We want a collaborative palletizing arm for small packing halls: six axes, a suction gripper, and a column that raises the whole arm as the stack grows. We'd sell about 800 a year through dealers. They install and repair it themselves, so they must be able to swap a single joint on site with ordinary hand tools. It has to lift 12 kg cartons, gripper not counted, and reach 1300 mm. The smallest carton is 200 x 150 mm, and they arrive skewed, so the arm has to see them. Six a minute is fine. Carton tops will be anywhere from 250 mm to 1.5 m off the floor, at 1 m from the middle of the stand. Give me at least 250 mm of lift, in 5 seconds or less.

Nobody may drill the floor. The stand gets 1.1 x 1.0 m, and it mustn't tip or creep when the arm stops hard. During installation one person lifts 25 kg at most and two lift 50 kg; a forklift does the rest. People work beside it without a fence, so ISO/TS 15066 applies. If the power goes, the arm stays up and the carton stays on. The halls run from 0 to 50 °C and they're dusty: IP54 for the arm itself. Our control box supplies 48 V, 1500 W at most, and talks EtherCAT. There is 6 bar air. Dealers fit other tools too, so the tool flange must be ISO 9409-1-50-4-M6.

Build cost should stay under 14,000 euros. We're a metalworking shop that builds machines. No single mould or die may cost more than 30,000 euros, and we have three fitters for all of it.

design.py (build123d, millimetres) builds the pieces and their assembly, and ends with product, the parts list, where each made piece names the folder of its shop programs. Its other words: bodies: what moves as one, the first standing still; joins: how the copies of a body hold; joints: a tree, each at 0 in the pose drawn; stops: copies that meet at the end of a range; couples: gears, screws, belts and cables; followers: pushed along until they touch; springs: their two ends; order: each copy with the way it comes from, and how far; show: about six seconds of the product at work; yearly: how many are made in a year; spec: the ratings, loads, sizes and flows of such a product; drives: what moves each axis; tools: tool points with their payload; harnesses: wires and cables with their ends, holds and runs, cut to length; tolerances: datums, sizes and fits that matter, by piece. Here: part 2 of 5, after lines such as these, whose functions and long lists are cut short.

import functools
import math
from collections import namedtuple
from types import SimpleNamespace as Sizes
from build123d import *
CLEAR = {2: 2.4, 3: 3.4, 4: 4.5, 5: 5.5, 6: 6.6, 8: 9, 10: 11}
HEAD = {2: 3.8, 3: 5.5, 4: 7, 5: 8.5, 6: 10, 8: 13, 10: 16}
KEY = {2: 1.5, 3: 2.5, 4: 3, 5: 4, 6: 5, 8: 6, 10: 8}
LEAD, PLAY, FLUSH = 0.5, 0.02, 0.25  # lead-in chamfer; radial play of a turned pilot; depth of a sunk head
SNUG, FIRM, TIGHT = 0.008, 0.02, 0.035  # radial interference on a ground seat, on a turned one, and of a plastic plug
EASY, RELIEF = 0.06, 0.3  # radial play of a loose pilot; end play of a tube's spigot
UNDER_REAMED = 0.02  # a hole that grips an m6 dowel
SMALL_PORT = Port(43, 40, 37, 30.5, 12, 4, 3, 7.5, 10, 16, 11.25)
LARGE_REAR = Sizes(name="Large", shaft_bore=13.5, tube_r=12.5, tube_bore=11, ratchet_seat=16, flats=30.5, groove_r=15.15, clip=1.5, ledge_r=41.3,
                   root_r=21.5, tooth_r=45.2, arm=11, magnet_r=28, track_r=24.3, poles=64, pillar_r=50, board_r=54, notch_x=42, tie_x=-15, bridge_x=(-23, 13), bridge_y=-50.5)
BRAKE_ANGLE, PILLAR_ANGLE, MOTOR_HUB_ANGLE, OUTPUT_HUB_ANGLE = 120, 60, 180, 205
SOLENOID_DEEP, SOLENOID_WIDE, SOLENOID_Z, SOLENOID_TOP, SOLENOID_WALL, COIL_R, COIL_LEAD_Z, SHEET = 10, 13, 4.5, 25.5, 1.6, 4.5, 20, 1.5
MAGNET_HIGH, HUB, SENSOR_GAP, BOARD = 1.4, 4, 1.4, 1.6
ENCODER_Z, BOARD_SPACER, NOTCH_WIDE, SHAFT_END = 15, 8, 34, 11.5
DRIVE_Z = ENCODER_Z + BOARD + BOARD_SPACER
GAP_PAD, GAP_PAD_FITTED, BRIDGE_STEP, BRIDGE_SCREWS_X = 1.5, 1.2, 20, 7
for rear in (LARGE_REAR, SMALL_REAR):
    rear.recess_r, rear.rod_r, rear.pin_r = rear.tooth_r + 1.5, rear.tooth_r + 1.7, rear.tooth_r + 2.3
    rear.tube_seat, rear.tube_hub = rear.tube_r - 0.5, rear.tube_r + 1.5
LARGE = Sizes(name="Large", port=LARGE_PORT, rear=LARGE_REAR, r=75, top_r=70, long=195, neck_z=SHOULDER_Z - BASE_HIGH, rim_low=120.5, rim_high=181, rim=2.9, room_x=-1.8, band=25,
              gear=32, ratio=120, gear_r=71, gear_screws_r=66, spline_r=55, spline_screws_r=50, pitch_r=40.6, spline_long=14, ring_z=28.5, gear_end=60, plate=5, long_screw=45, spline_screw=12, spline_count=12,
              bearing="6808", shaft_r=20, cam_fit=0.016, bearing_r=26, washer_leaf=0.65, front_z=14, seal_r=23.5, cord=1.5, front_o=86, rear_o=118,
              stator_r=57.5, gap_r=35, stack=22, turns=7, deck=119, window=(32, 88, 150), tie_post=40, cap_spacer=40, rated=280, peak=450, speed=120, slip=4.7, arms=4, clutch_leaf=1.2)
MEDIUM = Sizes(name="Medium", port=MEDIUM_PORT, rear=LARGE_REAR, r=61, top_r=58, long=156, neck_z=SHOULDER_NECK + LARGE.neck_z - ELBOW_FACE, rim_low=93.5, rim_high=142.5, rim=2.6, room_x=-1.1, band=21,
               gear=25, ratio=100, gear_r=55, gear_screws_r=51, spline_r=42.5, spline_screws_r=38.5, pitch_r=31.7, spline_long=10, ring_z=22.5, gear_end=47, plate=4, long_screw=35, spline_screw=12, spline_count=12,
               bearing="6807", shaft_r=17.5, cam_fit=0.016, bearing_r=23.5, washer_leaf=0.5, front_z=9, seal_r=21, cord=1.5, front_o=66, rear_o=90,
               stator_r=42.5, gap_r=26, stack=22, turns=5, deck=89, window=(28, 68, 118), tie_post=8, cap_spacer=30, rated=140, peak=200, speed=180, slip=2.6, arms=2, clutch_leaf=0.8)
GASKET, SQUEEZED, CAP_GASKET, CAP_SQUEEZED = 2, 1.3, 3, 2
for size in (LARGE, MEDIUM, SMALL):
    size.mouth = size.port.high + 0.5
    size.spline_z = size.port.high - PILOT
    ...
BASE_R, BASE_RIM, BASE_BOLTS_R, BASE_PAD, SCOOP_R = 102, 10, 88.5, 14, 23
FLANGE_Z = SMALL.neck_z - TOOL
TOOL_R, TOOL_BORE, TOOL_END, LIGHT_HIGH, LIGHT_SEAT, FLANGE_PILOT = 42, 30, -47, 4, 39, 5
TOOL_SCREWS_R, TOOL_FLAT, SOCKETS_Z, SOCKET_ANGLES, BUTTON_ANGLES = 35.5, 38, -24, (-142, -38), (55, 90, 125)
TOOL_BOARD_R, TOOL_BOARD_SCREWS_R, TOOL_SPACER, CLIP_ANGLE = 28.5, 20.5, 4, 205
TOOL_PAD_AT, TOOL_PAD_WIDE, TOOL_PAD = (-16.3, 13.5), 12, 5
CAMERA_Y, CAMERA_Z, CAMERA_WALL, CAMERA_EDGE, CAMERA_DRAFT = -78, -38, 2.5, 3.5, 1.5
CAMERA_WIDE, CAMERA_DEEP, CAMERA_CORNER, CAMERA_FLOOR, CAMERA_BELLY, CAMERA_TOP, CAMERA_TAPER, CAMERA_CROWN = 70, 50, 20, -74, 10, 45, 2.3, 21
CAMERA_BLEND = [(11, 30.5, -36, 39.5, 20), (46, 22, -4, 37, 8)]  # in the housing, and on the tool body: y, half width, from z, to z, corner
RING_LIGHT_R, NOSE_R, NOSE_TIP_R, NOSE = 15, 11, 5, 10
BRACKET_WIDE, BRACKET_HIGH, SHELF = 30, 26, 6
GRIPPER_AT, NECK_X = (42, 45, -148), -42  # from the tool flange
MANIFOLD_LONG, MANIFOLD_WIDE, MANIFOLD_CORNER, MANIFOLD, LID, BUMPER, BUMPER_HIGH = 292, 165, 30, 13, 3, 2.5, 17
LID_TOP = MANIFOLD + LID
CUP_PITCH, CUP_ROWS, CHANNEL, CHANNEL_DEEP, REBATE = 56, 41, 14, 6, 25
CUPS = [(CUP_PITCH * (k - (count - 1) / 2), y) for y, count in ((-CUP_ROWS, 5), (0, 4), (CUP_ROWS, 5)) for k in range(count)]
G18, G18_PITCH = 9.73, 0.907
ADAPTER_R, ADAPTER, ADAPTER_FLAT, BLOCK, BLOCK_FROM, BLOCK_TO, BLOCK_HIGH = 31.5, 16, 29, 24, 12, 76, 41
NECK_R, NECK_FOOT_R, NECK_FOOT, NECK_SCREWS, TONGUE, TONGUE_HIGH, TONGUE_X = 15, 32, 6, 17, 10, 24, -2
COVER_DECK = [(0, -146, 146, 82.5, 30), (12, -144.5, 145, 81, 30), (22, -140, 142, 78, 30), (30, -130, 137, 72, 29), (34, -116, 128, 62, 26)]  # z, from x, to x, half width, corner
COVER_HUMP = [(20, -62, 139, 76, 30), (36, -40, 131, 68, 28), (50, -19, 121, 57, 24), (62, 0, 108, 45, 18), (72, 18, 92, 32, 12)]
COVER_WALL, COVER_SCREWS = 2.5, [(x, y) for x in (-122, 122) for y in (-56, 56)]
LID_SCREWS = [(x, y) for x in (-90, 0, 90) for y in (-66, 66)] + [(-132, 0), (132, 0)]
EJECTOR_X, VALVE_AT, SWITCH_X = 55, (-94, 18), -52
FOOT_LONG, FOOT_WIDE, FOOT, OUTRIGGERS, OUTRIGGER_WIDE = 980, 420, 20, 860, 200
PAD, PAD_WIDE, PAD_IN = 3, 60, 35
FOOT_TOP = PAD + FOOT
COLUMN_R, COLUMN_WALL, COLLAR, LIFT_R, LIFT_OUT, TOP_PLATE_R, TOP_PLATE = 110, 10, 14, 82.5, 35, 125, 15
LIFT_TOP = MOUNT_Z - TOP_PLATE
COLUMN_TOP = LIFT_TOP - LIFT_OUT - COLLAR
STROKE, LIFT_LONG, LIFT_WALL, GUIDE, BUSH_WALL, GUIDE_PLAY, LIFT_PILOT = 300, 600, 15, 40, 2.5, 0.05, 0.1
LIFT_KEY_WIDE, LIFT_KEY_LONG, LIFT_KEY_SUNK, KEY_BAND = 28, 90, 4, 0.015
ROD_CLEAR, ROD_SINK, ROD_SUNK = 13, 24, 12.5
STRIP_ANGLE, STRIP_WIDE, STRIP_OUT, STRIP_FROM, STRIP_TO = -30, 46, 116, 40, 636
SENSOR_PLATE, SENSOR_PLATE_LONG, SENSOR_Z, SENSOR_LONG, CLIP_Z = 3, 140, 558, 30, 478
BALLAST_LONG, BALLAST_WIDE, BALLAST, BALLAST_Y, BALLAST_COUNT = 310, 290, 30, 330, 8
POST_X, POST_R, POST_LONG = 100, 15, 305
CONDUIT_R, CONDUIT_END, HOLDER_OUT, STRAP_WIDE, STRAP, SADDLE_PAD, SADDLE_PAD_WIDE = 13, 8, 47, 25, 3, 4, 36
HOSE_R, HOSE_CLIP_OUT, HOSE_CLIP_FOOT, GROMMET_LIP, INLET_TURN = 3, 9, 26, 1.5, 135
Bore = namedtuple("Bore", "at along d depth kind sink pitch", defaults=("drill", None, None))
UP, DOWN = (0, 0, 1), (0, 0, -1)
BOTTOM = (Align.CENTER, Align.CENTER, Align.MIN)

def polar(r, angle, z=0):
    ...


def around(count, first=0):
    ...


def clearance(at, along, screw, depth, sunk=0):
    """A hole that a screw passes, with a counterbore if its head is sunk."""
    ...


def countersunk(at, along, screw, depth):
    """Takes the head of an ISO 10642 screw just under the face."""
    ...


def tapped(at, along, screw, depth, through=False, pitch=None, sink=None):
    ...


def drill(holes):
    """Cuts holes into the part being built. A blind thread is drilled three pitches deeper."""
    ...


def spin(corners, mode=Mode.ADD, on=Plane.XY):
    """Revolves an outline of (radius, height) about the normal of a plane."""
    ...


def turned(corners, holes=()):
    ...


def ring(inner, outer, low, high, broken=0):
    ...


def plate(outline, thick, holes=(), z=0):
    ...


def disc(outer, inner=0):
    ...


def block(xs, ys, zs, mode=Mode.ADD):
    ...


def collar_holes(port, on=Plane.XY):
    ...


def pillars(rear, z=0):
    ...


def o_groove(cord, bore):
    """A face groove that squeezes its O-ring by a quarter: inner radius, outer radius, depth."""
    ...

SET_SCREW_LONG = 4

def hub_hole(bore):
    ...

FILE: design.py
def encoder_ring(rear, bore):
    """z = 0 on its magnetic face."""
    lip = min(bore, rear.shaft_bore + 0.5)
    return turned([(lip, 0), (rear.magnet_r, 0), (rear.magnet_r, -MAGNET_HIGH), (bore + HUB, -MAGNET_HIGH), (bore + HUB, -MAGNET_HIGH - HUB), (bore, -MAGNET_HIGH - HUB, 0.3),
                   *[(bore, -MAGNET_HIGH), (lip, -MAGNET_HIGH)] * (lip < bore)], [hub_hole(bore)])


def bridge_outline(rear, stepped=False):
    """A sector under the drive's switches; with stepped, only what stands above the screws' seat."""
    (left, right), near = rear.bridge_x, -rear.magnet_r - 1.5
    with BuildSketch() as outline:
        with Locations((left, near)):
            Rectangle(right - left, near - rear.bridge_y - 3.2 if stepped else rear.board_r, align=(Align.MIN, Align.MAX))
        Circle(rear.board_r, mode=Mode.INTERSECT)
    return outline.sketch


def bridge_holes(rear):
    return [clearance((side * BRIDGE_SCREWS_X, rear.bridge_y, BRIDGE_STEP), DOWN, 3, BRIDGE_STEP) for side in (-1, 1)]


def heat_bridge(rear):
    """Leads the switches' heat from the gap pad into the casting: 0.7 K/W in the large size."""
    with BuildPart() as piece:
        extrude(bridge_outline(rear).faces(), BRIDGE_STEP, UP)
        extrude(bridge_outline(rear, True).faces(), DRIVE_Z - GAP_PAD_FITTED, UP)
        drill(bridge_holes(rear))
    return piece.part


BRAKE_LEAD_ANGLE, ENCODER_LEAD_ANGLE, ENCODER_NOTCH = 146, 84, 7
PLUGS = {  # place and angle on the drive board, toward the cable tube and toward the neck; high: where the motor's leads leave their plug
    "Large": Sizes(tube=Sizes(power=((-29, 0), 90), data=((-40, 0), 270)), neck=Sizes(power=((27, 3.5), 270), data=((28, 15.5), 0)), motor=(31.5, -27), brake_r=44.5, high=24),
    "Small": Sizes(tube=Sizes(power=((-19.5, 0), 90), data=((-28.25, 0), 270)), neck=Sizes(power=((19.5, -2), 270), data=((19, 8), 0)), motor=(20.5, -18.5), brake_r=30, high=17)}
BRAKE_PINS, CAMERA_PINS, WRIST_RAIL, INNER_RAIL = ["BRAKE_FUSED", "BRAKE"], ["CAMERA_P", "CAMERA_N"], "+48V_WRIST", "+24V_INNER"
ENCODER_PINS = ["+5V", "GND", "SCK", "MISO", "MOSI", "CS_MOTOR", "CS_OUTPUT", "CS_TURNS"]


def bus_sides(size):
    """Where the bus comes in, and where it goes on."""
    return ("tube", "neck") if size is LARGE else ("neck", "tube")


def power_pins(size, port):
    """Three contacts each way up to the elbow, and two behind the fuse on its board."""
    if size is LARGE or (size, port) == (MEDIUM, "IN"):
        return ["+48V"] * 3 + ["GND"] * 3
    return [WRIST_RAIL if size is MEDIUM else "+48V"] * 2 + ["GND"] * 2


def data_pins(port, side="neck"):
    """The data plug that leads from board to board: EtherCAT's two pairs, each with a pin for a screen, in the order in which their tracks arrive."""
    nets = [net for pair in (f"{port}_RX", f"{port}_TX") for net in (f"{pair}_P", f"{pair}_N", "SCREEN")]
    return dict(zip((1, 2, 3, 5, 6, 4) if side == "neck" else (6, 5, 4, 2, 1, 3), nets))


def motor_pins(rear):
    """The large motors have two contacts for each phase; a thermistor lies in the winding."""
    phases = ["PHASE_U", "PHASE_V", "PHASE_W"]
    return [*phases, "WINDING", *phases, "GND"] if rear is LARGE_REAR else [*phases, "WINDING", "GND"]


def board_outline(rear, encoder):
    """A ring round the cable tube, notched for the wires and the solenoid; the encoder board also clears the heat bridge."""
    with BuildSketch() as outline:
        add(disc(rear.board_r, rear.tube_r + 0.7))
        with Locations((rear.notch_x + 15, 0)):
            RectangleRounded(30, NOTCH_WIDE, 2, mode=Mode.SUBTRACT)
        with PolarLocations(rear.board_r, 1, BRAKE_LEAD_ANGLE):
            RectangleRounded(8, 7, 2, mode=Mode.SUBTRACT)
        with PolarLocations(rear.board_r, 1, ENCODER_LEAD_ANGLE):
            RectangleRounded(2 * ENCODER_NOTCH, 12, 2, mode=Mode.SUBTRACT)
        with PolarLocations(rear.rod_r - SOLENOID_DEEP / 2 - 1 + 10, 1, BRAKE_ANGLE):
            RectangleRounded(20, SOLENOID_WIDE + 2, 2, mode=Mode.SUBTRACT)
        if encoder:
            with Locations((sum(rear.bridge_x) / 2, -rear.magnet_r - 0.7 - 15)):
                RectangleRounded(rear.bridge_x[1] - rear.bridge_x[0] + 1.6, 30, 1, mode=Mode.SUBTRACT)
        with Locations(pillars(rear)):
            Circle(1.6, mode=Mode.SUBTRACT)
    return outline.sketch


# ================================================================ standard parts
def cap_screw(d, long):
    with BuildPart() as piece:
        spin([(0, -long), (d / 2, -long), (d / 2, 0), (HEAD[d] / 2, 0), (HEAD[d] / 2, d), (0, d)])
        with BuildSketch(Plane.XY.offset(d)):
            RegularPolygon(KEY[d] / 2, 6, major_radius=False)
        extrude(amount=-0.55 * d, mode=Mode.SUBTRACT)
    return piece.part


def button_screw(d, long):
    with BuildPart() as piece:
        spin([(0, -long), (d / 2, -long), (d / 2, 0), (0.95 * d, 0), (0.95 * d, 0.1 * d), (0.75 * d, 0.36 * d), (0.42 * d, 0.55 * d), (0, 0.55 * d)])
        with BuildSketch(Plane.XY.offset(0.55 * d)):
            RegularPolygon(d / 3, 6, major_radius=False)
        extrude(amount=-0.35 * d, mode=Mode.SUBTRACT)
    return piece.part


def sunk_screw(d, long):
    with BuildPart() as piece:
        spin([(0, -long), (d / 2, -long), (d / 2, -0.62 * d), (1.12 * d, 0), (0, 0)])
        with BuildSketch():
            RegularPolygon(0.31 * d, 6, major_radius=False)
        extrude(amount=-0.38 * d, mode=Mode.SUBTRACT)
    return piece.part


def dowel(d, long):
    return turned(ring(0, d / 2, 0, long, 0.1 * d))


def make_set_screw_m2x4():
    with BuildPart() as piece:
        spin(ring(0, 1, 0, SET_SCREW_LONG, 0.3))
        with BuildSketch(Plane.XY.offset(SET_SCREW_LONG)):
            RegularPolygon(0.45, 6, major_radius=False)
        extrude(amount=-1.5, mode=Mode.SUBTRACT)
    return piece.part


SPACER_STUD = 6


def spacer_bore(long):
    return min(long - 1, 7)


def spacer(long, stud=SPACER_STUD):
    """Hexagon spacer M3, with a stud or a thread below, and a thread above."""
    with BuildPart() as piece:
        with BuildSketch():
            RegularPolygon(2.5, 6, major_radius=False)
        extrude(amount=long)
        spin(ring(0, 1.5, -stud or spacer_bore(long), 0), Mode.ADD if stud else Mode.SUBTRACT)
        spin(ring(0, 1.5, long - spacer_bore(long), long), Mode.SUBTRACT)
    return piece.part


# ================================================================ tool end
def tool_body_outline():
    port = SMALL_PORT
    return [(TOOL_BORE, TOOL_END, LEAD), (LIGHT_SEAT, TOOL_END, 0.3), (LIGHT_SEAT, TOOL_END + LIGHT_HIGH), (TOOL_R, TOOL_END + LIGHT_HIGH, 0.3), (TOOL_R, 0, 0.3), (port.collar, 0),
            (port.collar, port.high, 0.3), (port.spigot, port.high, LEAD), (port.spigot, 0), (TOOL_BORE, 0)]


BRACKET_SCREWS = [(x, CAMERA_Z + 17) for x in (-10, 10)]
CAMERA_LEAD_Z, LIGHT_LEAD_ANGLE, FITTING_SUNK = CAMERA_Z + 17, 180, 3


def tool_body_end_holes():
    return [tapped(polar(TOOL_SCREWS_R, a, TOOL_END), UP, 3, 8) for a in around(8, 22.5)]


def tool_body_flat_holes():
    way = (0, 1, 0)
    return [tapped((x, -TOOL_FLAT, z), way, 4, 11, True) for x, z in BRACKET_SCREWS] + [Bore((0, -TOOL_FLAT, CAMERA_LEAD_Z), way, 8, 9, "through")]


def tool_body_side_holes():
    """For the two sockets, the three buttons and the leads of the status light."""
    wall = TOOL_R - TOOL_BORE + 1
    fittings = [tapped(polar(TOOL_R, a, SOCKETS_Z), polar(-1, a), 10, wall, True, 1, (13, FITTING_SUNK)) for a in SOCKET_ANGLES + BUTTON_ANGLES]
    return fittings + [Bore(polar(LIGHT_SEAT, LIGHT_LEAD_ANGLE, TOOL_END + 2.3), polar(-1, LIGHT_LEAD_ANGLE), 2.8, LIGHT_SEAT - TOOL_BORE + 0.5, "through")]


def make_tool_body():
    with BuildPart() as piece:
        spin(tool_body_outline())
        block((-TOOL_R, TOOL_R), (-TOOL_R - 1, -TOOL_FLAT), (CAMERA_Z - 0.1, CAMERA_Z + BRACKET_HIGH + 0.1), Mode.SUBTRACT)
        drill(collar_holes(SMALL_PORT) + tool_body_end_holes() + tool_body_flat_holes() + tool_body_side_holes())
    return piece.part


# ISO 9409-1-50-4-M6: boss 63, recess 31.5 H7, four M6 and a 6 H7 pin hole on a 50 circle
TOOL_FLANGE = [(0, FLANGE_Z + 6), (15.75, FLANGE_Z + 6), (15.75, FLANGE_Z, LEAD), (31.5, FLANGE_Z, LEAD), (31.5, FLANGE_Z + 2.2), (TOOL_R, FLANGE_Z + 2.2, 2), (TOOL_R, TOOL_END, 0.3),
               (TOOL_BORE - EASY, TOOL_END), (TOOL_BORE - EASY, TOOL_END + FLANGE_PILOT, LEAD), (0, TOOL_END + FLANGE_PILOT)]
ISO_R, ISO_PIN_ANGLE = 25, -90


def tool_flange_holes():
    return ([tapped(polar(ISO_R, a, FLANGE_Z), UP, 6, 8.6) for a in around(4, 45)] + [Bore(polar(ISO_R, ISO_PIN_ANGLE, FLANGE_Z), UP, 6, 7, "ream")]
            + [clearance(polar(TOOL_SCREWS_R, a, FLANGE_Z + 2.2), UP, 3, 6, 3) for a in around(8, 22.5)])


def tool_board_screws(z=0):
    return [polar(TOOL_BOARD_SCREWS_R, a, z) for a in (0, 90, CLIP_ANGLE)]


def tool_flange_back_holes():
    return [tapped(at, DOWN, 3, 7.3) for at in tool_board_screws(TOOL_END + FLANGE_PILOT)]


def make_tool_flange():
    with BuildPart() as piece:
        spin(TOOL_FLANGE)
        with Locations(polar(TOOL_BORE, LIGHT_LEAD_ANGLE, TOOL_END)):
            Cylinder(7, FLANGE_PILOT, align=BOTTOM, mode=Mode.SUBTRACT)
        drill(tool_flange_holes() + tool_flange_back_holes())
    return piece.part


TOOL_BUS = Sizes(power=((-5, 0), 90), data=((5, 0), 270))
TOOL_PLUGS = {  # pins, place on the board, angle
    "Digital": (["+24V", "DI0", "DI1", "DI2", "DO0", "DO1", "DO2", "GND"], (-11, -15), 90),
    "Analog": (["+24V", "DI3", "DO3", "AI0", "GND"], (18, -11), 90),
    "Buttons": (["KEY0", "GND", "KEY1", "GND", "KEY2", "GND"], (19, 11), 90),
    "Light": ([INNER_RAIL, "RED", "GREEN", "BLUE"], (-17, -1), 0),
    "Camera": ([INNER_RAIL, "GND"], (10.8, -17), 90)}


def tool_board_outline():
    with BuildSketch() as outline:
        Circle(TOOL_BOARD_R)
        with Locations(polar(TOOL_BORE, LIGHT_LEAD_ANGLE)):
            Circle(6, mode=Mode.SUBTRACT)
        with Locations(tool_board_screws()):
            Circle(1.6, mode=Mode.SUBTRACT)
    return outline.sketch


def make_tool_thermal_pad():
    """Leads the 2.4 W of the converter and the current limit into the tool flange."""
    with BuildPart() as piece:
        with BuildSketch():
            RectangleRounded(TOOL_PAD_WIDE, TOOL_PAD_WIDE, 3)
        extrude(amount=TOOL_PAD)
    return piece.part


CLIP_POST, BUS_CLIP_REACH, BUS_CLIP_R = 25, 7, 3


def make_clip_post():
    return spacer(CLIP_POST, 2 * SPACER_STUD)


def make_bus_clip():
    with BuildPart() as piece:
        with BuildSketch(Plane.XZ):
            with Locations((-BUS_CLIP_REACH, 0)):
                Rectangle(BUS_CLIP_REACH + 3.2, 2, align=Align.MIN)
            with Locations((-BUS_CLIP_REACH, BUS_CLIP_R)):
                Circle(BUS_CLIP_R)
                Circle(BUS_CLIP_R - 1, mode=Mode.SUBTRACT)
        extrude(amount=3, both=True)
        drill([clearance((0, 0, 2), DOWN, 3, 2)])
    return piece.part


STATUS_RING = [(LIGHT_SEAT + 1.1, 0.2), (TOOL_R - 0.1, 0.2), (TOOL_R, LIGHT_HIGH), (LIGHT_SEAT + 1, LIGHT_HIGH)]
TOOL_SOCKET = [(0, -9), (5, -9), (5, 0), (6, 0), (6, 2.5, 0.4), (4, 2.5), (4, -4), (2.6, -4), (2.6, 1.5), (0, 1.5)]
BUTTON = [(0, -9), (5, -9), (5, 0), (6, 0), (6, 2, 0.4), (4.5, 2), (4.5, 3, 0.6), (0, 3)]


def make_tool_plug():
    """Angled M8 plug; its lead leaves toward -x."""
    with BuildPart() as piece:
        spin([(2.65, -3.5), (4, -3.5), (4, 2.5), (5, 2.5), (5, 18, 1), (0, 18), (0, 1.6), (2.65, 1.6)])
        spin([(0, 0), (4, 0), (4, 9), (3, 15), (0, 15)], on=Plane((0, 0, 12), z_dir=(-1, 0, 0)))
    return piece.part


# ================================================================ camera; z = 0 under its bracket's shelf, and its housing parts on y = 0
FRONT, BACK = -1, 1
BRACKET_BACK, BRACKET_FRONT, BRACKET_TAIL, TAIL_END, MODULE_SCREWS_X = -TOOL_FLAT - CAMERA_Y, 15.5, 4.5, -42, 11
CAMERA_BOSSES, CAMERA_BOSS_Y, TAIL_SCREWS = [(-21, -28), (21, -28)], -9.5, [(-7, -36), (7, -36)]  # x, z
CAMERA_LIP, CAMERA_SEAL, CAMERA_SEAL_Y, LENS_CORD, LENS_RING = 2, 4, 31.5, 1.5, 28


def across(x, y, z, side=BACK):
    return Plane((x, y, z), (1, 0, 0), (0, side, 0))


def camera_rows():
    """Height, and how far the skin stands in there: it tapers to the floor, and closes over the top in an ellipse."""
    flank = [(CAMERA_BELLY + (CAMERA_FLOOR - CAMERA_BELLY) * k / 9, CAMERA_TAPER * (k / 9) ** 2) for k in range(9, 0, -1)]
    crown = [polar(1, angle) for angle in range(0, 81, 16)]
    return flank + [(CAMERA_BELLY + (CAMERA_TOP - CAMERA_BELLY) * s / crown[-1][1], CAMERA_CROWN * (1 - c)) for c, s, _ in crown]


def camera_half(side, inset=0):
    """A loft through half rounded rectangles, with draft from the parting; with an inset, the room inside."""
    lean = math.tan(math.radians(CAMERA_DRAFT))
    with BuildPart() as solid:
        for z, pinch in camera_rows():
            x, y = CAMERA_WIDE / 2 - pinch - inset, CAMERA_DEEP / 2 - pinch - inset
            with BuildSketch(Plane.XY.offset(z - inset * z / (CAMERA_TOP if z > 0 else -CAMERA_FLOOR))) as row:
                Polygon(*[(-x, 0), (x, 0), (x - lean * y, side * y), (lean * y - x, side * y)][::side], align=None)
                fillet([v for v in row.vertices() if abs(v.Y) > 1], CAMERA_CORNER - 0.8 * pinch - inset)
        loft()
        for z, way in ((CAMERA_TOP - inset, -1), (CAMERA_FLOOR + inset, 1)):
            split(bisect_by=Plane((0, 0, z), z_dir=(0, -side * lean, way)))
        fillet([edge for edge in solid.faces().sort_by(Axis.Z)[0].edges() if abs(edge.center().Y) > 0.1], CAMERA_EDGE - 0.85 * inset)
    return solid.part


def blend_outline(y, inset=0):
    """The neck sweeps out of the housing's back, most of all below, and runs on nearly straight."""
    (start, *root), (finish, *tip) = CAMERA_BLEND
    t = (finish - y) / (finish - start)
    half, low, high, corner = (b + (a - b) * (share * t + (1 - share) * t**power) for a, b, share, power in zip(root, tip, (0.15, 0.03, 0.3, 0), (1.5, 4, 2, 2)))
    with BuildSketch() as outline:
        with Locations((0, (low + high) / 2)):
            RectangleRounded(2 * (half - inset), high - low - 2 * inset, corner - inset)
    return outline.sketch


def camera_blend(inset=0):
    (start, *_), (finish, *_) = CAMERA_BLEND
    with BuildPart() as solid:
        loft([(Plane.XZ.offset(-y) * blend_outline(y, inset)).face() for y in (start + (finish - start) * k / 8 for k in range(9))])
        with Locations((0, -CAMERA_Y)):
            Cylinder(TOOL_R + 0.3, 4 * CAMERA_TOP, mode=Mode.SUBTRACT)
    return solid.part


def camera_lip(play=0):
    """The tongue on the back's rim, as a full plate; with play, its rebate in the front."""
    rim = camera_half(BACK, CAMERA_WALL / 2 + 0.05 - play).faces().sort_by(Axis.Y)[0]
    with BuildPart() as solid:
        extrude(rim, CAMERA_LIP + play, (0, FRONT, 0))
    return solid.part


def lens_opening(below=1):
    return turned(ring(0, RING_LIGHT_R + 0.15, CAMERA_FLOOR - below, CAMERA_FLOOR + CAMERA_WALL + 2))


def camera_front_holes():
    return [tapped((x, CAMERA_BOSS_Y, z), (0, FRONT, 0), 3, 7) for x, z in CAMERA_BOSSES]


def camera_front_room():
    """With the rebate, and two bosses with their cored holes."""
    with BuildPart() as solid:
        add([camera_half(FRONT, CAMERA_WALL), camera_lip(0.1)])
        for x, z in CAMERA_BOSSES:
            spin([(0, 9), (1.15, 9), (1.25, 0), (3.1, 0), (3.3, 14), (0, 14)], Mode.SUBTRACT, across(x, CAMERA_BOSS_Y, z, FRONT))
    return solid.part


def make_camera_front():
    with BuildPart() as piece:
        add(camera_half(FRONT))
        add([camera_front_room(), lens_opening()], mode=Mode.SUBTRACT)
        drill(camera_front_holes())
    return piece.part


CAMERA_WELLS = [across(x, CAMERA_BOSS_Y, z) for x, z in CAMERA_BOSSES] + [across(x, BRACKET_FRONT + BRACKET_TAIL, z) for x, z in TAIL_SCREWS]


def camera_back_outside():
    """With the blend, and a well for each screw: two deep ones to the front's bosses, two shallow ones to the bracket."""
    with BuildPart() as solid:
        add([camera_half(BACK), camera_blend()])
        for well in CAMERA_WELLS:
            add(camera_well(well), mode=Mode.SUBTRACT)
    return solid.part


def camera_well(on):
    with BuildPart() as solid:
        spin([(0, 0), (CLEAR[3] / 2, 0), (CLEAR[3] / 2, CAMERA_WALL), (3.2, CAMERA_WALL), (3.8, 38), (0, 38)], on=on)
    return solid.part


def camera_pillars():
    with BuildPart() as solid:
        for well in CAMERA_WELLS:
            spin([(0, 0), (5, 0), (5.6, 38), (0, 38)], on=well)
    return solid.part


def camera_back_room():
    hollow = camera_half(BACK, CAMERA_WALL)
    with BuildPart() as solid:
        add([hollow, camera_blend(CAMERA_WALL)])
        extrude(hollow.faces().sort_by(Axis.Y)[0], CAMERA_LIP, (0, FRONT, 0))
        add(camera_pillars(), mode=Mode.SUBTRACT)
    return solid.part


def camera_back_lip():
    """What stands over the parting."""
    with BuildPart() as solid:
        add([camera_lip(), camera_pillars()])
        split(bisect_by=Plane.XZ)
        add(lens_opening(), mode=Mode.SUBTRACT)
    return solid.part


def make_camera_back():
    with BuildPart() as piece:
        add([camera_back_outside(), camera_back_lip()])
        for hollow in (camera_back_room(), lens_opening(), *map(camera_well, CAMERA_WELLS)):
            add(hollow, mode=Mode.SUBTRACT)
    return piece.part


def camera_seal_outline():
    """Closes the blend round the bracket."""
    blend = blend_outline(CAMERA_SEAL_Y, CAMERA_WALL - 0.3)
    with BuildSketch() as outline:
        add(blend)
        Rectangle(BRACKET_WIDE, BRACKET_HIGH, align=(Align.CENTER, Align.MIN), mode=Mode.SUBTRACT)
    return outline.sketch


def make_camera_seal():
    return plate(camera_seal_outline(), CAMERA_SEAL)


def camera_bracket_outline():
    """Seen from the side: the shelf for the camera, the block on the tool body, and the tail for the housing."""
    back = BRACKET_FRONT + BRACKET_TAIL
    with BuildSketch(Plane.YZ.offset(-BRACKET_WIDE / 2)) as outline:
        Polygon((-12, 0), (BRACKET_FRONT, 0), (BRACKET_FRONT, TAIL_END), (back, TAIL_END), (back, 0), (BRACKET_BACK, 0), (BRACKET_BACK, BRACKET_HIGH),
                (BRACKET_FRONT, BRACKET_HIGH), (BRACKET_FRONT, SHELF), (-12, SHELF), align=None)
        fillet([v for v in outline.vertices() if 0 < v.X < BRACKET_BACK - 1 and -1 < v.Y < SHELF + 1], 5.5)
    return outline.sketch


def camera_shelf_holes():
    return [clearance((side * MODULE_SCREWS_X, 0, SHELF), DOWN, 3, SHELF) for side in (-1, 1)] + [Bore((0, 0, SHELF), DOWN, 12, SHELF, "through")]


def camera_neck_holes():
    long, way = BRACKET_BACK - BRACKET_FRONT, (0, 1, 0)
    return [clearance((x, BRACKET_FRONT, z - CAMERA_Z), way, 4, long) for x, z in BRACKET_SCREWS] + [Bore((0, BRACKET_FRONT, CAMERA_LEAD_Z - CAMERA_Z), way, 8, long, "through")]


def camera_tail_holes():
    return [tapped((x, BRACKET_FRONT, z), (0, 1, 0), 3, BRACKET_TAIL, True) for x, z in TAIL_SCREWS]


def make_camera_bracket():
    with BuildPart() as piece:
        extrude(camera_bracket_outline().faces(), BRACKET_WIDE, (1, 0, 0))
        drill(camera_shelf_holes() + camera_neck_holes() + camera_tail_holes())
    return piece.part


MODULE_HOLES = [tapped((side * MODULE_SCREWS_X, 0, 0), DOWN, 3, 6, True) for side in (-1, 1)]
LENS_RING_Z = CAMERA_FLOOR + 1.6


def make_camera_module():
    """Sensor housing, focusing lens, and the glazed ring light, whose O-ring seals the floor. The lens's nose stands out of it."""
    root, half = LENS_RING / 2, 0.65 * LENS_CORD
    with BuildPart() as piece:
        block((-15, 15), (-15, 15), (-36, 0))
        chamfer(piece.edges().filter_by(Axis.X).group_by(Axis.Z)[-1], 5)
        spin([(0, CAMERA_FLOOR - NOSE + 1), (NOSE_TIP_R - 1, CAMERA_FLOOR - NOSE + 1), (NOSE_TIP_R, CAMERA_FLOOR - NOSE), (NOSE_TIP_R + 1, CAMERA_FLOOR - NOSE), (NOSE_R, CAMERA_FLOOR - 3),
              (NOSE_R, CAMERA_FLOOR - 0.5), (RING_LIGHT_R, CAMERA_FLOOR - 0.5), (RING_LIGHT_R, LENS_RING_Z - half), (root, LENS_RING_Z - half), (root, LENS_RING_Z + half),
              (RING_LIGHT_R, LENS_RING_Z + half), (RING_LIGHT_R, CAMERA_FLOOR + 8), (NOSE_R, CAMERA_FLOOR + 8), (NOSE_R, -50), (13, -50), (13, -36), (0, -36)])
        drill(MODULE_HOLES)
    return piece.part


# ================================================================ gripper
NECK_Y = GRIPPER_AT[1]
NECK_SHOULDER = -GRIPPER_AT[2] - BLOCK_HIGH - LID_TOP
NECK_TOP = NECK_SHOULDER + TONGUE_HIGH
ADAPTER_PILOT, BLOCK_SCREWS, TONGUE_SCREWS_Z, POCKET_PLAY, POCKET_CORNER = 4, [(-6, 22), (6, 22)], (6, 17.5), 0.5, 5
# The pilot fits the 31.5 H7 recess of ISO 9409-1-50-4-M6
GRIPPER_ADAPTER = [(0, -ADAPTER), (ADAPTER_R, -ADAPTER, 1), (ADAPTER_R, 0, 1), (15.75 - PLAY, 0), (15.75 - PLAY, ADAPTER_PILOT, LEAD), (0, ADAPTER_PILOT)]


def adapter_top_holes():
    return [clearance((x, y, 0), DOWN, 5, ADAPTER, 5.5) for x, y in BLOCK_SCREWS] + [Bore(polar(ISO_R, ISO_PIN_ANGLE), DOWN, 6 - UNDER_REAMED, 6, "ream")]


def adapter_under_holes():
    return [clearance(polar(ISO_R, a, -ADAPTER), UP, 6, ADAPTER, 7) for a in around(4, 45)]


def make_gripper_adapter():
    with BuildPart() as piece:
        spin(GRIPPER_ADAPTER)
        block((-ADAPTER_R, ADAPTER_R), (ADAPTER_FLAT, ADAPTER_R + 1), (-ADAPTER, 0), Mode.SUBTRACT)
        drill(adapter_top_holes() + adapter_under_holes())
    return piece.part


def neck_block_top_holes():
    return [tapped((x, y, -ADAPTER), DOWN, 5, 11) for x, y in BLOCK_SCREWS]


def neck_block_side_holes():
    return [tapped((TONGUE_X, NECK_Y, z - BLOCK_HIGH), (-1, 0, 0), 6, BLOCK / 2 + TONGUE_X, True) for z in TONGUE_SCREWS_Z]


def neck_block_outline():
    with BuildSketch() as outline:
        with Locations((0, (BLOCK_FROM + BLOCK_TO) / 2)):
            RectangleRounded(BLOCK, BLOCK_TO - BLOCK_FROM, 2)
    return outline.sketch


def make_neck_block():
    """Stands beside the adapter and reaches under it; the pocket in its side takes the neck's tongue."""
    with BuildPart() as piece:
        extrude(neck_block_outline().faces(), BLOCK_HIGH, DOWN)
        block((-BLOCK, BLOCK), (0, ADAPTER_FLAT), (-ADAPTER, 0), Mode.SUBTRACT)
        with BuildSketch(Plane.YZ.offset(TONGUE_X)):
            with Locations((NECK_Y, -BLOCK_HIGH)):
                RectangleRounded(2 * (NECK_R + POCKET_PLAY), 2 * (TONGUE_HIGH + POCKET_PLAY), POCKET_CORNER)
        extrude(amount=BLOCK, mode=Mode.SUBTRACT)
        drill(neck_block_top_holes() + neck_block_side_holes())
    return piece.part


GRIPPER_NECK = [(0, 0), (NECK_FOOT_R, 0, LEAD), (NECK_FOOT_R, NECK_FOOT, LEAD), (NECK_R, NECK_FOOT, 2), (NECK_R, NECK_TOP, 3), (0, NECK_TOP)]
NECK_FOOT_SCREWS = [(x * NECK_SCREWS, y * NECK_SCREWS) for x in (-1, 1) for y in (-1, 1)]
VALVE_SCREWS = [(VALVE_AT[0] + x, VALVE_AT[1] + 2) for x in (-14, 14)]
EJECTOR_SCREWS = [(EJECTOR_X + x, y) for x in (-38, 38) for y in (-20, 20)]
SWITCH_SCREWS = [(SWITCH_X + x, -57) for x in (-13, 13)]
VACUUM_PORTS = [(EJECTOR_X, 0, 12), (SWITCH_X, -CUP_ROWS, 4), (VALVE_AT[0] + 12, 0, 4)]  # suction, switch and blow-off: x, y, diameter
PORT_CORD = 1.5
MANIFOLD_M4 = LID_SCREWS + COVER_SCREWS + VALVE_SCREWS + EJECTOR_SCREWS + SWITCH_SCREWS
MANIFOLD_M6 = [(NECK_X + x, y) for x, y in NECK_FOOT_SCREWS]
CHANNELS = [((-reach, y), (reach, y)) for reach, y in ((2 * CUP_PITCH, -CUP_ROWS), (1.5 * CUP_PITCH, 0), (2 * CUP_PITCH, CUP_ROWS))] + [((EJECTOR_X, -CUP_ROWS), (EJECTOR_X, CUP_ROWS))]


def neck_foot_holes():
    return [clearance((x, y, NECK_FOOT), DOWN, 6, NECK_FOOT) for x, y in NECK_FOOT_SCREWS]


def tongue_holes():
    return [clearance((TONGUE_X + TONGUE, 0, NECK_SHOULDER + z), (-1, 0, 0), 6, TONGUE) for z in TONGUE_SCREWS_Z]


def make_gripper_neck():
    with BuildPart() as piece:
        spin(GRIPPER_NECK)
        for xs in ((-NECK_R - 1, TONGUE_X), (TONGUE_X + TONGUE, NECK_R + 1)):
            block(xs, (-NECK_R, NECK_R), (NECK_SHOULDER, NECK_TOP), Mode.SUBTRACT)
        drill(neck_foot_holes() + tongue_holes())
    return piece.part

def gripper_outline(grow=0):
    with BuildSketch() as outline:
        RectangleRounded(MANIFOLD_LONG + 2 * grow, MANIFOLD_WIDE + 2 * grow, MANIFOLD_CORNER + grow)
    return outline.sketch


def manifold_holes():
    cups = [tapped((x, y, MANIFOLD - CHANNEL_DEEP), DOWN, G18, MANIFOLD - CHANNEL_DEEP, True, G18_PITCH) for x, y in CUPS]
    return cups + [tapped((x, y, MANIFOLD), DOWN, d, MANIFOLD, True) for d, places in ((4, MANIFOLD_M4), (6, MANIFOLD_M6)) for x, y in places]


def channel(start, end, wide):
    with BuildSketch() as outline:
        SlotCenterPoint((Vector(start) + Vector(end)) / 2, end, wide)
    return outline.sketch


def channels(wide):
    with BuildSketch() as outline:
        for start, end in CHANNELS:
            add(channel(start, end, wide))
    return outline.sketch


def manifold_gasket_outline():
    with BuildSketch() as outline:
        add(channels(REBATE - 0.6))
        add(channels(CHANNEL + 1), mode=Mode.SUBTRACT)
    return outline.sketch


def make_manifold():
    """The gasket lies in a rebate round the channels, inside all screws, so that the lid clamps on metal."""
    with BuildPart() as piece:
        extrude(gripper_outline().faces(), MANIFOLD)
        for wide, deep in ((REBATE, SQUEEZED), (CHANNEL, CHANNEL_DEEP)):
            extrude((Pos(Z=MANIFOLD) * channels(wide)).faces(), deep, DOWN, mode=Mode.SUBTRACT)
        drill(manifold_holes())
    return piece.part


def lid_outline():
    with BuildSketch() as outline:
        add(gripper_outline(-0.3))
        for x, y, d in VACUUM_PORTS + [(*at, CLEAR[4]) for at in MANIFOLD_M4] + [(*at, CLEAR[6]) for at in MANIFOLD_M6]:
            with Locations((x, y)):
                Circle(d / 2, mode=Mode.SUBTRACT)
    return outline.sketch


def make_gripper_bumper():
    with BuildPart() as piece:
        extrude(gripper_outline(BUMPER).faces(), BUMPER_HIGH)
        extrude(gripper_outline().faces(), BUMPER_HIGH, mode=Mode.SUBTRACT)
    return piece.part


def cover_form(inset=0):
    """A low deck, and on it a flat-topped hump over the ejector."""
    with BuildPart() as solid:
        for rows in (COVER_DECK, COVER_HUMP):
            for z, start, end, half, corner in rows:
                with BuildSketch(Plane.XY.offset(z - inset * min(0.2 + z / 42, 1))):
                    with Locations(((start + end) / 2, 0)):
                        RectangleRounded(end - start - 1.8 * inset, 2 * half - 1.8 * inset, corner - inset)
            loft()
    return solid.part


VALVE_HIGH, VALVE_PLUG, VALVE_INLET = 26, (VALVE_AT[0] + 8, VALVE_AT[1] - 16), (VALVE_AT[0] - 6, VALVE_AT[1] + 17)
INLET_PORT = tapped((*VALVE_INLET, VALVE_HIGH + 14), DOWN, G18, 7, pitch=G18_PITCH)
INLET_LEG, INLET_LEG_LONG = Pos(Z=11) * Rot(Y=45), 15
VALVE_OUTLET = (VALVE_AT[0] + 19, VALVE_INLET[1], 14)
COVER_HOLES = [(NECK_X, 0, 2 * NECK_R + 2), (*VALVE_PLUG, 18), (*VALVE_INLET, 17), (EJECTOR_X, 0, 42)]
COVER_TOP, DISPLAY_WIDE, DISPLAY_HIGH, DISPLAY_Z, DISPLAY_Y = COVER_HUMP[-1][0], 50, 17, 14, -74


def cover_openings():
    """What the cavity's steel keeps open."""
    with BuildPart() as solid:
        for x, y, d in COVER_HOLES:
            spin([(0, 20), (d / 2, 20), (d / 2 + 3.3, 80), (0, 80)], on=Plane((x, y, 0)))
    return solid.part


def display_window(reach=20):
    """Frames the vacuum switch's display; a slide forms it."""
    with BuildPart() as solid:
        with BuildSketch(Plane.XZ.offset(-DISPLAY_Y - 4)):
            with Locations((SWITCH_X, DISPLAY_Z)):
                RectangleRounded(DISPLAY_WIDE, DISPLAY_HIGH, 2)
        extrude(amount=reach, taper=-1.5)
    return solid.part


def cover_outside():
    with BuildPart() as solid:
        add(cover_form())
        for x, y in COVER_SCREWS:
            spin([(0, 0), (CLEAR[4] / 2, 0), (CLEAR[4] / 2, COVER_WALL), (4, COVER_WALL), (5, 60), (0, 60)], Mode.SUBTRACT, Plane((x, y, 0)))
    return solid.part


def cover_room():
    with BuildPart() as solid:
        add(cover_form(COVER_WALL))
        for x, y in COVER_SCREWS:
            spin([(0, 0), (5.8, 0), (6.8, 60), (0, 60)], Mode.SUBTRACT, Plane((x, y, 0)))
    return solid.part


def make_gripper_cover():
    with BuildPart() as piece:
        add(cover_outside())
        add(cover_room(), mode=Mode.SUBTRACT)
        add([cover_openings(), display_window()], mode=Mode.SUBTRACT)
    return piece.part


UNIT_FOOT = 3  # under the heads of the screws that hold ejector, valve and switch


def unit_holes(places, high):
    return [clearance((x, y, high), DOWN, 4, high, high - UNIT_FOOT) for x, y in places]


def port_groove(x, y, d):
    """For the O-ring round a vacuum port."""
    inner, outer, deep = o_groove(PORT_CORD, d + 2)
    spin(ring(inner, outer, 0, deep), Mode.SUBTRACT, Plane((x, y, 0)))


EJECTOR_HIGH, EJECTOR_INLET = 40, (EJECTOR_X - 30, 26, 14)


def make_ejector():
    with BuildPart() as piece:
        block((EJECTOR_X - 45, EJECTOR_X + 45), (-26, 26), (0, EJECTOR_HIGH))
        fillet(piece.edges().filter_by(Axis.Z), 4)
        drill(unit_holes(EJECTOR_SCREWS, EJECTOR_HIGH) + [Bore((EJECTOR_X, 0, EJECTOR_HIGH), DOWN, 12, EJECTOR_HIGH, sink=(20, 10)), Bore(EJECTOR_INLET, (0, -1, 0), 4, 28)])
        drill([Bore((EJECTOR_INLET[0], 0, EJECTOR_INLET[2]), (1, 0, 0), 2, 30)])
        port_groove(*VACUUM_PORTS[0])
    return piece.part


def make_check_valve():
    """A cartridge in the ejector's suction port, drawn open; it keeps the vacuum if the air fails."""
    return turned([(3, 0), (VACUUM_PORTS[0][2] / 2 + TIGHT, 0), (VACUUM_PORTS[0][2] / 2 + TIGHT, 9, LEAD), (0, 9), (0, 7), (4.8, 7), (4.8, 2), (3, 2)],
                  [Bore(polar(3.4, a, 9), DOWN, 2.4, 2) for a in around(6)])


SILENCER_LID, SILENCER_TOP = 2, COVER_TOP + 2.6 - EJECTOR_HIGH


def make_silencer():
    """Its flat lid lies on the hump."""
    _, start, end, half, corner = COVER_HUMP[-1]
    with BuildPart() as piece:
        spin([(6, -9), (10, -9), (10, 0), (20, 0), (20, SILENCER_TOP - SILENCER_LID), (6, SILENCER_TOP - SILENCER_LID)])
        with BuildSketch(Plane.XY.offset(SILENCER_TOP)):
            RectangleRounded(end - start - 4, 2 * half - 4, corner - 2)
            with GridLocations(3, 1, 3, 1):
                SlotOverall(9, 1.8, rotation=90, mode=Mode.SUBTRACT)
        extrude(amount=-SILENCER_LID)
    return piece.part


def make_gripper_valve():
    """With its M12 socket and its G1/8 inlet on top, and its blow-off port below. Without current it feeds the ejector."""
    x, y = VALVE_AT
    with BuildPart() as piece:
        block((x - 19, x + 19), (y - 26, y + 27), (0, VALVE_HIGH))
        fillet(piece.edges().filter_by(Axis.Z), 3)
        spin(ring(0, 6, VALVE_HIGH, VALVE_HIGH + 20), on=Plane((*VALVE_PLUG, 0)))
        spin(ring(0, 7, VALVE_HIGH, INLET_PORT.at[2]), on=Plane((*VALVE_INLET, 0)))
        drill(unit_holes(VALVE_SCREWS, VALVE_HIGH) + [INLET_PORT])
        drill([Bore(INLET_PORT.at, DOWN, 5, 30)])
        drill([Bore(VALVE_OUTLET, (-1, 0, 0), 4, 25), Bore((*VACUUM_PORTS[2][:2], 0), UP, 4, 6)])
        port_groove(*VACUUM_PORTS[2])
    return piece.part


def make_air_inlet_fitting():
    with BuildPart() as piece:
        with BuildSketch():
            RegularPolygon(6.5, 6, major_radius=False)
        extrude(amount=5)
        spin([(0, -6), (G18 / 2, -6), (G18 / 2, 0), (5, 0), (5, INLET_LEG.position.Z), (0, INLET_LEG.position.Z)])
        with Locations(INLET_LEG.position):
            Sphere(5.8)
        spin(ring(0, 5.5, 0, INLET_LEG_LONG), on=Plane(INLET_LEG))
        spin([(0, -1), (2, -1), (2, 4), (HOSE_R, 4), (HOSE_R, INLET_LEG_LONG), (0, INLET_LEG_LONG)], Mode.SUBTRACT, Plane(INLET_LEG))
        drill([Bore((0, 0, -6), UP, 5, 18)])
    return piece.part


VALVE_PLUG_BODY = [(6, -8), (7.5, -8), (7.5, 10), (6.5, 10), (6.5, 12), (7.2, 12), (7.2, 30), (4, 42), (0, 42), (0, 0), (6, 0)]


def make_vacuum_switch():
    with BuildPart() as piece:
        block((SWITCH_X - 18, SWITCH_X + 18), (-70, -34), (0, 18))
        block((SWITCH_X - DISPLAY_WIDE / 2 - 1, SWITCH_X + DISPLAY_WIDE / 2 + 1), (DISPLAY_Y, -64), (0, DISPLAY_Z + DISPLAY_HIGH / 2))
        block((SWITCH_X - 19, SWITCH_X + 19), (DISPLAY_Y, DISPLAY_Y + 0.5), (DISPLAY_Z - 6, DISPLAY_Z + 6), Mode.SUBTRACT)
        drill(unit_holes(SWITCH_SCREWS, 18) + [Bore((SWITCH_X, -CUP_ROWS, 0), UP, 4, 6)])
        port_groove(*VACUUM_PORTS[1])
    return piece.part


RESTRICTOR = 1  # an uncovered cup leaks 7.5 l/min, so that the others keep their vacuum


def make_cup_nipple():
    """The cup's neck is buttoned between the hexagon and the barb."""
    with BuildPart() as piece:
        with BuildSketch():
            RegularPolygon(7, 6, major_radius=False)
        extrude(amount=-4)
        spin([(0, -13.5), (4.3, -13.5), (6.8, -10.6), (6.8, -10), (5, -10), (5, 0), (G18 / 2, 0), (G18 / 2, 6.5), (0, 6.5)])
        drill([Bore((0, 0, 6.5), DOWN, RESTRICTOR, 20, sink=(5, 18))])
    return piece.part


BELLOWS = [(10, -4), (23, -14), (15, -20), (23, -27), (15, -33), (22, -42)]  # two and a half folds
SUCTION_CUP = [(4.8, -4), *BELLOWS, *((r - 2.5, z) for r, z in BELLOWS[:0:-1]), (13, -10), (4.8, -10)]

# ================================================================ column and ballast
POSTS = [(x * POST_X, y * BALLAST_Y) for y in (-1, 1) for x in (-1, 1)]
ACTUATOR_SCREWS = [(x, y) for x in (-28, 28) for y in (-28, 28)]
PADS = [(x * (wide / 2 - PAD_IN), y * (long / 2 - PAD_IN)) for wide, long in ((FOOT_WIDE, FOOT_LONG), (OUTRIGGERS, OUTRIGGER_WIDE)) for y in (-1, 1) for x in (-1, 1)]


def foot_outline():
    with BuildSketch() as outline:
        Rectangle(FOOT_WIDE, FOOT_LONG)
        Rectangle(OUTRIGGERS, OUTRIGGER_WIDE)
        fillet(outline.vertices(), 20)
    return outline.sketch


def foot_holes():
    return [countersunk((x, y, 0), UP, 10, FOOT) for x, y in POSTS + ACTUATOR_SCREWS]


def make_floor_pad():
    with BuildPart() as piece:
        with BuildSketch():
            RectangleRounded(PAD_WIDE, PAD_WIDE, 10)
        extrude(amount=PAD)
    return piece.part


def ballast_outline():
    with BuildSketch() as outline:
        RectangleRounded(BALLAST_LONG, BALLAST_WIDE, 5)
        with GridLocations(2 * POST_X, 1, 2, 1):
            Circle(POST_R + 3.5, mode=Mode.SUBTRACT)
    return outline.sketch


def post_holes():
    return [tapped((0, 0, 0), UP, 10, 20), Bore((0, -POST_R, POST_LONG - 28), (0, 1, 0), 8, 2 * POST_R, "through"), Bore((0, 0, POST_LONG), DOWN, 10, 10)]


POST_CAP = [(0, -8), (5 + TIGHT, -8, LEAD), (5 + TIGHT, 0), (POST_R + 0.5, 0), (POST_R + 0.5, 7, 2), (0, 7)]

# The lift tube slides in the collar's bush, and on two guide bands in the column's honed bore, 255 mm apart at the top of the stroke. Its key runs in a slot
# of the column, which the side strip covers, and carries the magnet that the sensor finds there for the lift's reference
COLUMN_BORE, LIFT_BORE, LIFT_FOOT = COLUMN_R - COLUMN_WALL, LIFT_R - LIFT_WALL, LIFT_TOP - LIFT_LONG
LIFT_KEY_Z, LIFT_KEY_X, LIFT_KEY_OUT, LIFT_KEY_SCREWS_Z = SENSOR_Z + SENSOR_LONG / 2 - 33 - STROKE, LIFT_R - LIFT_KEY_SUNK, COLUMN_R - 1.5, (-30, -7, 16)
LIFT_MAGNET = Bore((LIFT_KEY_OUT, 0, SENSOR_Z + SENSOR_LONG / 2 - STROKE), (-1, 0, 0), 10.1, 5, "flat")
COLLAR_SEAT_R, COLLAR_SEAT = COLUMN_BORE + 0.5, 10
COLLAR_SCREWS = [polar(COLUMN_R - COLUMN_WALL / 2, a)[:2] for a in around(8, 22.5)]
LIFT_SCREWS = [polar(LIFT_R - LIFT_WALL / 2, a)[:2] for a in around(12)]
STRIP_SCREWS = [(y, z) for z in (STRIP_TO - 7, STRIP_FROM + 12) for y in (-14, 14)]
GLAND_ANGLE, GLAND_Z = 180, 45


def key_outline(x, wide=LIFT_KEY_WIDE, under=0, over=0):
    """The lift's key with its round ends; drawn out, its slot."""
    with BuildSketch(Plane.YZ.offset(x)) as outline:
        with Locations((0, LIFT_KEY_Z + (over - under) / 2)):
            SlotCenterToCenter(LIFT_KEY_LONG - LIFT_KEY_WIDE + under + over, wide, rotation=90)
    return outline.sketch


def column_slot():
    return key_outline(COLUMN_BORE - 2, LIFT_KEY_WIDE, 2, STROKE + 2)


def column_holes():
    """For the collar, the side strip and the cable gland."""
    return ([tapped((x, y, COLUMN_TOP), DOWN, 4, 10) for x, y in COLLAR_SCREWS] + [tapped((COLUMN_R, y, z), (-1, 0, 0), 4, COLUMN_WALL + 2, True) for y, z in STRIP_SCREWS]
            + [tapped(polar(COLUMN_R, GLAND_ANGLE, GLAND_Z), polar(-1, GLAND_ANGLE), 16, COLUMN_WALL + 1, True, 1.5)])


def make_column_tube():
    with BuildPart() as piece:
        spin(ring(COLUMN_BORE, COLUMN_R, FOOT_TOP, COLUMN_TOP), on=Plane.XY.rotated((0, 0, 90)))
        spin(ring(0, COLLAR_SEAT_R, COLUMN_TOP - COLLAR_SEAT, COLUMN_TOP), Mode.SUBTRACT)
        extrude(column_slot().faces(), 2 * COLUMN_WALL, (1, 0, 0), mode=Mode.SUBTRACT)
        drill(column_holes())
    return piece.part


def lift_end_holes():
    return [tapped((x, y, z), way, 6, 14) for z, way in ((LIFT_TOP, DOWN), (LIFT_FOOT, UP)) for x, y in LIFT_SCREWS]


def lift_side_holes():
    return [tapped((LIFT_KEY_X, 0, LIFT_KEY_Z + z), (-1, 0, 0), 10, LIFT_KEY_X - LIFT_BORE + 0.5, True) for z in LIFT_KEY_SCREWS_Z]


def make_lift_tube():
    with BuildPart() as piece:
        spin(ring(LIFT_BORE, LIFT_R, LIFT_FOOT, LIFT_TOP), on=Plane.XY.rotated((0, 0, 165)))
        extrude(key_outline(LIFT_KEY_X).faces(), LIFT_WALL, (1, 0, 0), mode=Mode.SUBTRACT)
        drill(lift_end_holes() + lift_side_holes())
    return piece.part


def lift_key_outline():
    return key_outline(LIFT_KEY_X, LIFT_KEY_WIDE - 2 * PLAY)


def lift_key_holes():
    return [clearance((LIFT_KEY_OUT, 0, LIFT_KEY_Z + z), (-1, 0, 0), 10, LIFT_KEY_OUT - LIFT_KEY_X, 11) for z in LIFT_KEY_SCREWS_Z]


def make_lift_key():
    with BuildPart() as piece:
        extrude(lift_key_outline().faces(), LIFT_KEY_OUT - LIFT_KEY_X, (1, 0, 0))
        drill([*lift_key_holes(), LIFT_MAGNET])
    return piece.part


GUIDE_BAND, GUIDE_BANDS_Z, GUIDE_GAP = 9.7, (-31, -15), 0.5  # grooves to ISO 10766
GUIDE_RING = [(LIFT_BORE - 8, -GUIDE, LEAD), (COLUMN_BORE - GUIDE_GAP, -GUIDE, 1),
              *((COLUMN_BORE - sunk, z + up) for z in GUIDE_BANDS_Z for sunk, up in ((GUIDE_GAP, 0), (BUSH_WALL, 0), (BUSH_WALL, GUIDE_BAND), (GUIDE_GAP, GUIDE_BAND))),
              (COLUMN_BORE - GUIDE_GAP, 0, 1), (LIFT_R + LIFT_PILOT, 0, LEAD), (LIFT_R + LIFT_PILOT, -8), (LIFT_BORE - 8, -8, LEAD)]
COLUMN_COLLAR = [(LIFT_R + BUSH_WALL, COLLAR - GUIDE - 3, LEAD), (COLUMN_BORE - 1, COLLAR - GUIDE - 3, 1), (COLUMN_BORE - 1, -COLLAR_SEAT),
                 (COLLAR_SEAT_R - LIFT_PILOT, 2 - COLLAR_SEAT), (COLLAR_SEAT_R - LIFT_PILOT, 0), (COLUMN_R, 0, LEAD), (COLUMN_R, COLLAR, LEAD),
                 (LIFT_R + 0.5, COLLAR, LEAD), (LIFT_R + 0.5, COLLAR - 3), (LIFT_R + BUSH_WALL, COLLAR - 3)]
TOP_PLATE_RING = ring(0, TOP_PLATE_R, 0, TOP_PLATE, 1)


def guide_ring_holes():
    return [clearance((x, y, -GUIDE), UP, 6, GUIDE - 8, GUIDE - 16) for x, y in LIFT_SCREWS]


def column_collar_holes():
    return [clearance((x, y, COLLAR), DOWN, 4, COLLAR, 10) for x, y in COLLAR_SCREWS]


# The rod's screw and washer have room all round, so that the rod finds its own place before they are tightened, with the lift down
ROD_SCREW = Bore((0, 0, TOP_PLATE), DOWN, ROD_CLEAR, TOP_PLATE, "through", (ROD_SINK, ROD_SUNK))


def top_plate_holes():
    return ([clearance(polar(LIFT_R - LIFT_WALL / 2, a, TOP_PLATE), DOWN, 6, TOP_PLATE, 7) for a in around(len(LIFT_SCREWS), STRIP_ANGLE)]
            + [tapped(polar(BASE_BOLTS_R, a, TOP_PLATE), DOWN, 10, TOP_PLATE, True) for a in around(4, 45)]
            + [Bore(polar(BASE_BOLTS_R, a, TOP_PLATE), DOWN, 6 - UNDER_REAMED, 6, "ream") for a in (0, 180)])


ACTUATOR_WIDE, ACTUATOR_MOTOR, ROD_R, ROD_NUT_R, ROD_NUT, ROD_GUIDE = 80, 260, 16, 24, 50, 40
ROD_FOOT = FOOT_TOP + ACTUATOR_MOTOR
ACTUATOR_HOLES = [tapped((x, y, FOOT_TOP), UP, 10, 18) for x, y in ACTUATOR_SCREWS]
ROD_HOLE = tapped((0, 0, LIFT_TOP), DOWN, 10, 24)


def make_lift_actuator():
    """Motor, brake and drive below, and in line over them the barrel round the ball screw."""
    stop = ROD_FOOT + ROD_NUT + STROKE
    with BuildPart() as piece:
        with BuildSketch(Plane.XY.offset(FOOT_TOP)):
            RectangleRounded(ACTUATOR_WIDE, ACTUATOR_WIDE, 10)
        extrude(amount=ACTUATOR_MOTOR)
        spin([(ROD_NUT_R + GUIDE_PLAY, ROD_FOOT), (ROD_NUT_R + 8, ROD_FOOT), (ROD_NUT_R + 8, stop + ROD_GUIDE, 2), (ROD_R + GUIDE_PLAY, stop + ROD_GUIDE), (ROD_R + GUIDE_PLAY, stop), (ROD_NUT_R + GUIDE_PLAY, stop)])
        drill(ACTUATOR_HOLES)
    return piece.part


def make_lift_rod():
    return turned([(0, ROD_FOOT), (ROD_NUT_R, ROD_FOOT), (ROD_NUT_R, ROD_FOOT + ROD_NUT), (ROD_R, ROD_FOOT + ROD_NUT), (ROD_R, LIFT_TOP, 1), (0, LIFT_TOP)], [ROD_HOLE])


LIFT_CABLE = 8


def make_cable_gland():
    with BuildPart() as piece:
        with BuildSketch():
            RegularPolygon(10, 6, major_radius=False)
        extrude(amount=5)
        spin([(0, -9), (8, -9), (8, 5), (9.5, 5), (9.5, 20, 3), (0, 20)])
        drill([Bore((0, 0, 20), DOWN, LIFT_CABLE, 29)])
    return piece.part


def strip_section():
    """A plain extruded strip, whose two lips lie on the column."""
    half, lip = STRIP_WIDE / 2, 12
    foot = math.sqrt(COLUMN_R**2 - (half - lip) ** 2)
    side = [(STRIP_OUT, half - 1), (STRIP_OUT - 1, half), (foot - 1.2, half), (foot, half - lip), (COLUMN_R + 0.5, half - lip - 1)]
    return side + [(x, -y) for x, y in side[::-1]]


SENSOR_HOLE = clearance((STRIP_OUT + SENSOR_PLATE + 1, 0, SENSOR_LONG - 4), (-1, 0, 0), 3, SENSOR_PLATE + 1)


def strip_holes():
    sensor = tapped((STRIP_OUT, 0, SENSOR_Z + SENSOR_HOLE.at[2]), (-1, 0, 0), 3, STRIP_OUT - COLUMN_R, True)
    return [(clearance if z > SENSOR_Z else countersunk)((STRIP_OUT, y, z), (-1, 0, 0), 4, STRIP_OUT - COLUMN_R + 2) for y, z in STRIP_SCREWS] + [sensor]


def make_side_strip():
    with BuildSketch() as section:
        Polygon(*strip_section(), align=None)
    return plate(section.sketch, STRIP_TO - STRIP_FROM, strip_holes(), STRIP_FROM)


def sensor_plate_outline():
    """Drawn flat, down from its top edge, with the keyhole slot that the sensor lies in."""
    with BuildSketch() as outline:
        RectangleRounded(STRIP_WIDE, SENSOR_PLATE_LONG, 2, align=(Align.CENTER, Align.MAX))
        with Locations((0, -20)):
            Circle(5, mode=Mode.SUBTRACT)
            RectangleRounded(5.4, STRIP_TO - SENSOR_Z - 17, 2, align=(Align.CENTER, Align.MAX), mode=Mode.SUBTRACT)
    return outline.sketch


def sensor_plate_holes():
    return [clearance((y, z - STRIP_TO, SENSOR_PLATE), DOWN, 4, SENSOR_PLATE) for y, z in STRIP_SCREWS[:2]]


def make_column_sensor():
    face = STRIP_OUT + SENSOR_PLATE
    with BuildPart() as piece:
        block((STRIP_OUT + 0.2, face), (-2.5, 2.5), (0, SENSOR_LONG))
        block((face, face + 1), (-4, 4), (0, SENSOR_LONG))
        block((face, face + 6), (-4, 4), (0, SENSOR_LONG - 8))
        drill([SENSOR_HOLE])
    return piece.part


CLIP_AT = (STRIP_OUT + 4.5, 6, CLIP_Z)


def make_strip_clip():
    with BuildPart() as piece:
        block((STRIP_OUT, STRIP_OUT + 9), (1, 34), (-10, 10))
        fillet(piece.edges().filter_by(Axis.X), 2)
        drill([Bore((*CLIP_AT[:2], 10), DOWN, 4, 20)])
    return piece.part


BASE_SOCKET = [(0, -12), (10, -12), (10, 0), (13, 0), (13, 4), (11.5, 4), (11.5, 20), (0, 20)]
BASE_PLUG = [(11.5, 8), (14, 8), (14, 30), (12.5, 32), (12.5, 46), (0, 46), (0, 20), (11.5, 20)]
BASE_PLUG_LEG, BASE_PLUG_LEG_LONG = Pos(Z=46) * Rot(Z=60) * Rot(Y=90), 42


# ================================================================ hose holders; z along the arm, x toward the hose
def tube_r(tube, z):
    rows = [(tube.ports[0].high, tube.ports[0].r), *tube.rows]
    (z0, r0), (z1, r1) = next(pair for pair in zip(rows, rows[1:]) if pair[1][0] >= z)
    return r0 + (r1 - r0) * (z - z0) / (z1 - z0)


def strap_seat(tube, z, grow=0):
    half = STRAP_WIDE / 2
    return [(0, -half), *((tube_r(tube, z + at) - 0.3 + grow, at) for at in (-half, half)), (0, half)]


def saddle_pad(tube, z):
    """The soft pad that keeps the saddle from slipping."""
    with BuildPart() as piece:
        spin(strap_seat(tube, z, SADDLE_PAD))
        block((0, 2 * tube_r(tube, z)), (-SADDLE_PAD_WIDE / 2, SADDLE_PAD_WIDE / 2), (-STRAP_WIDE, STRAP_WIDE), Mode.INTERSECT)
        spin(strap_seat(tube, z), Mode.SUBTRACT)
    return piece.part
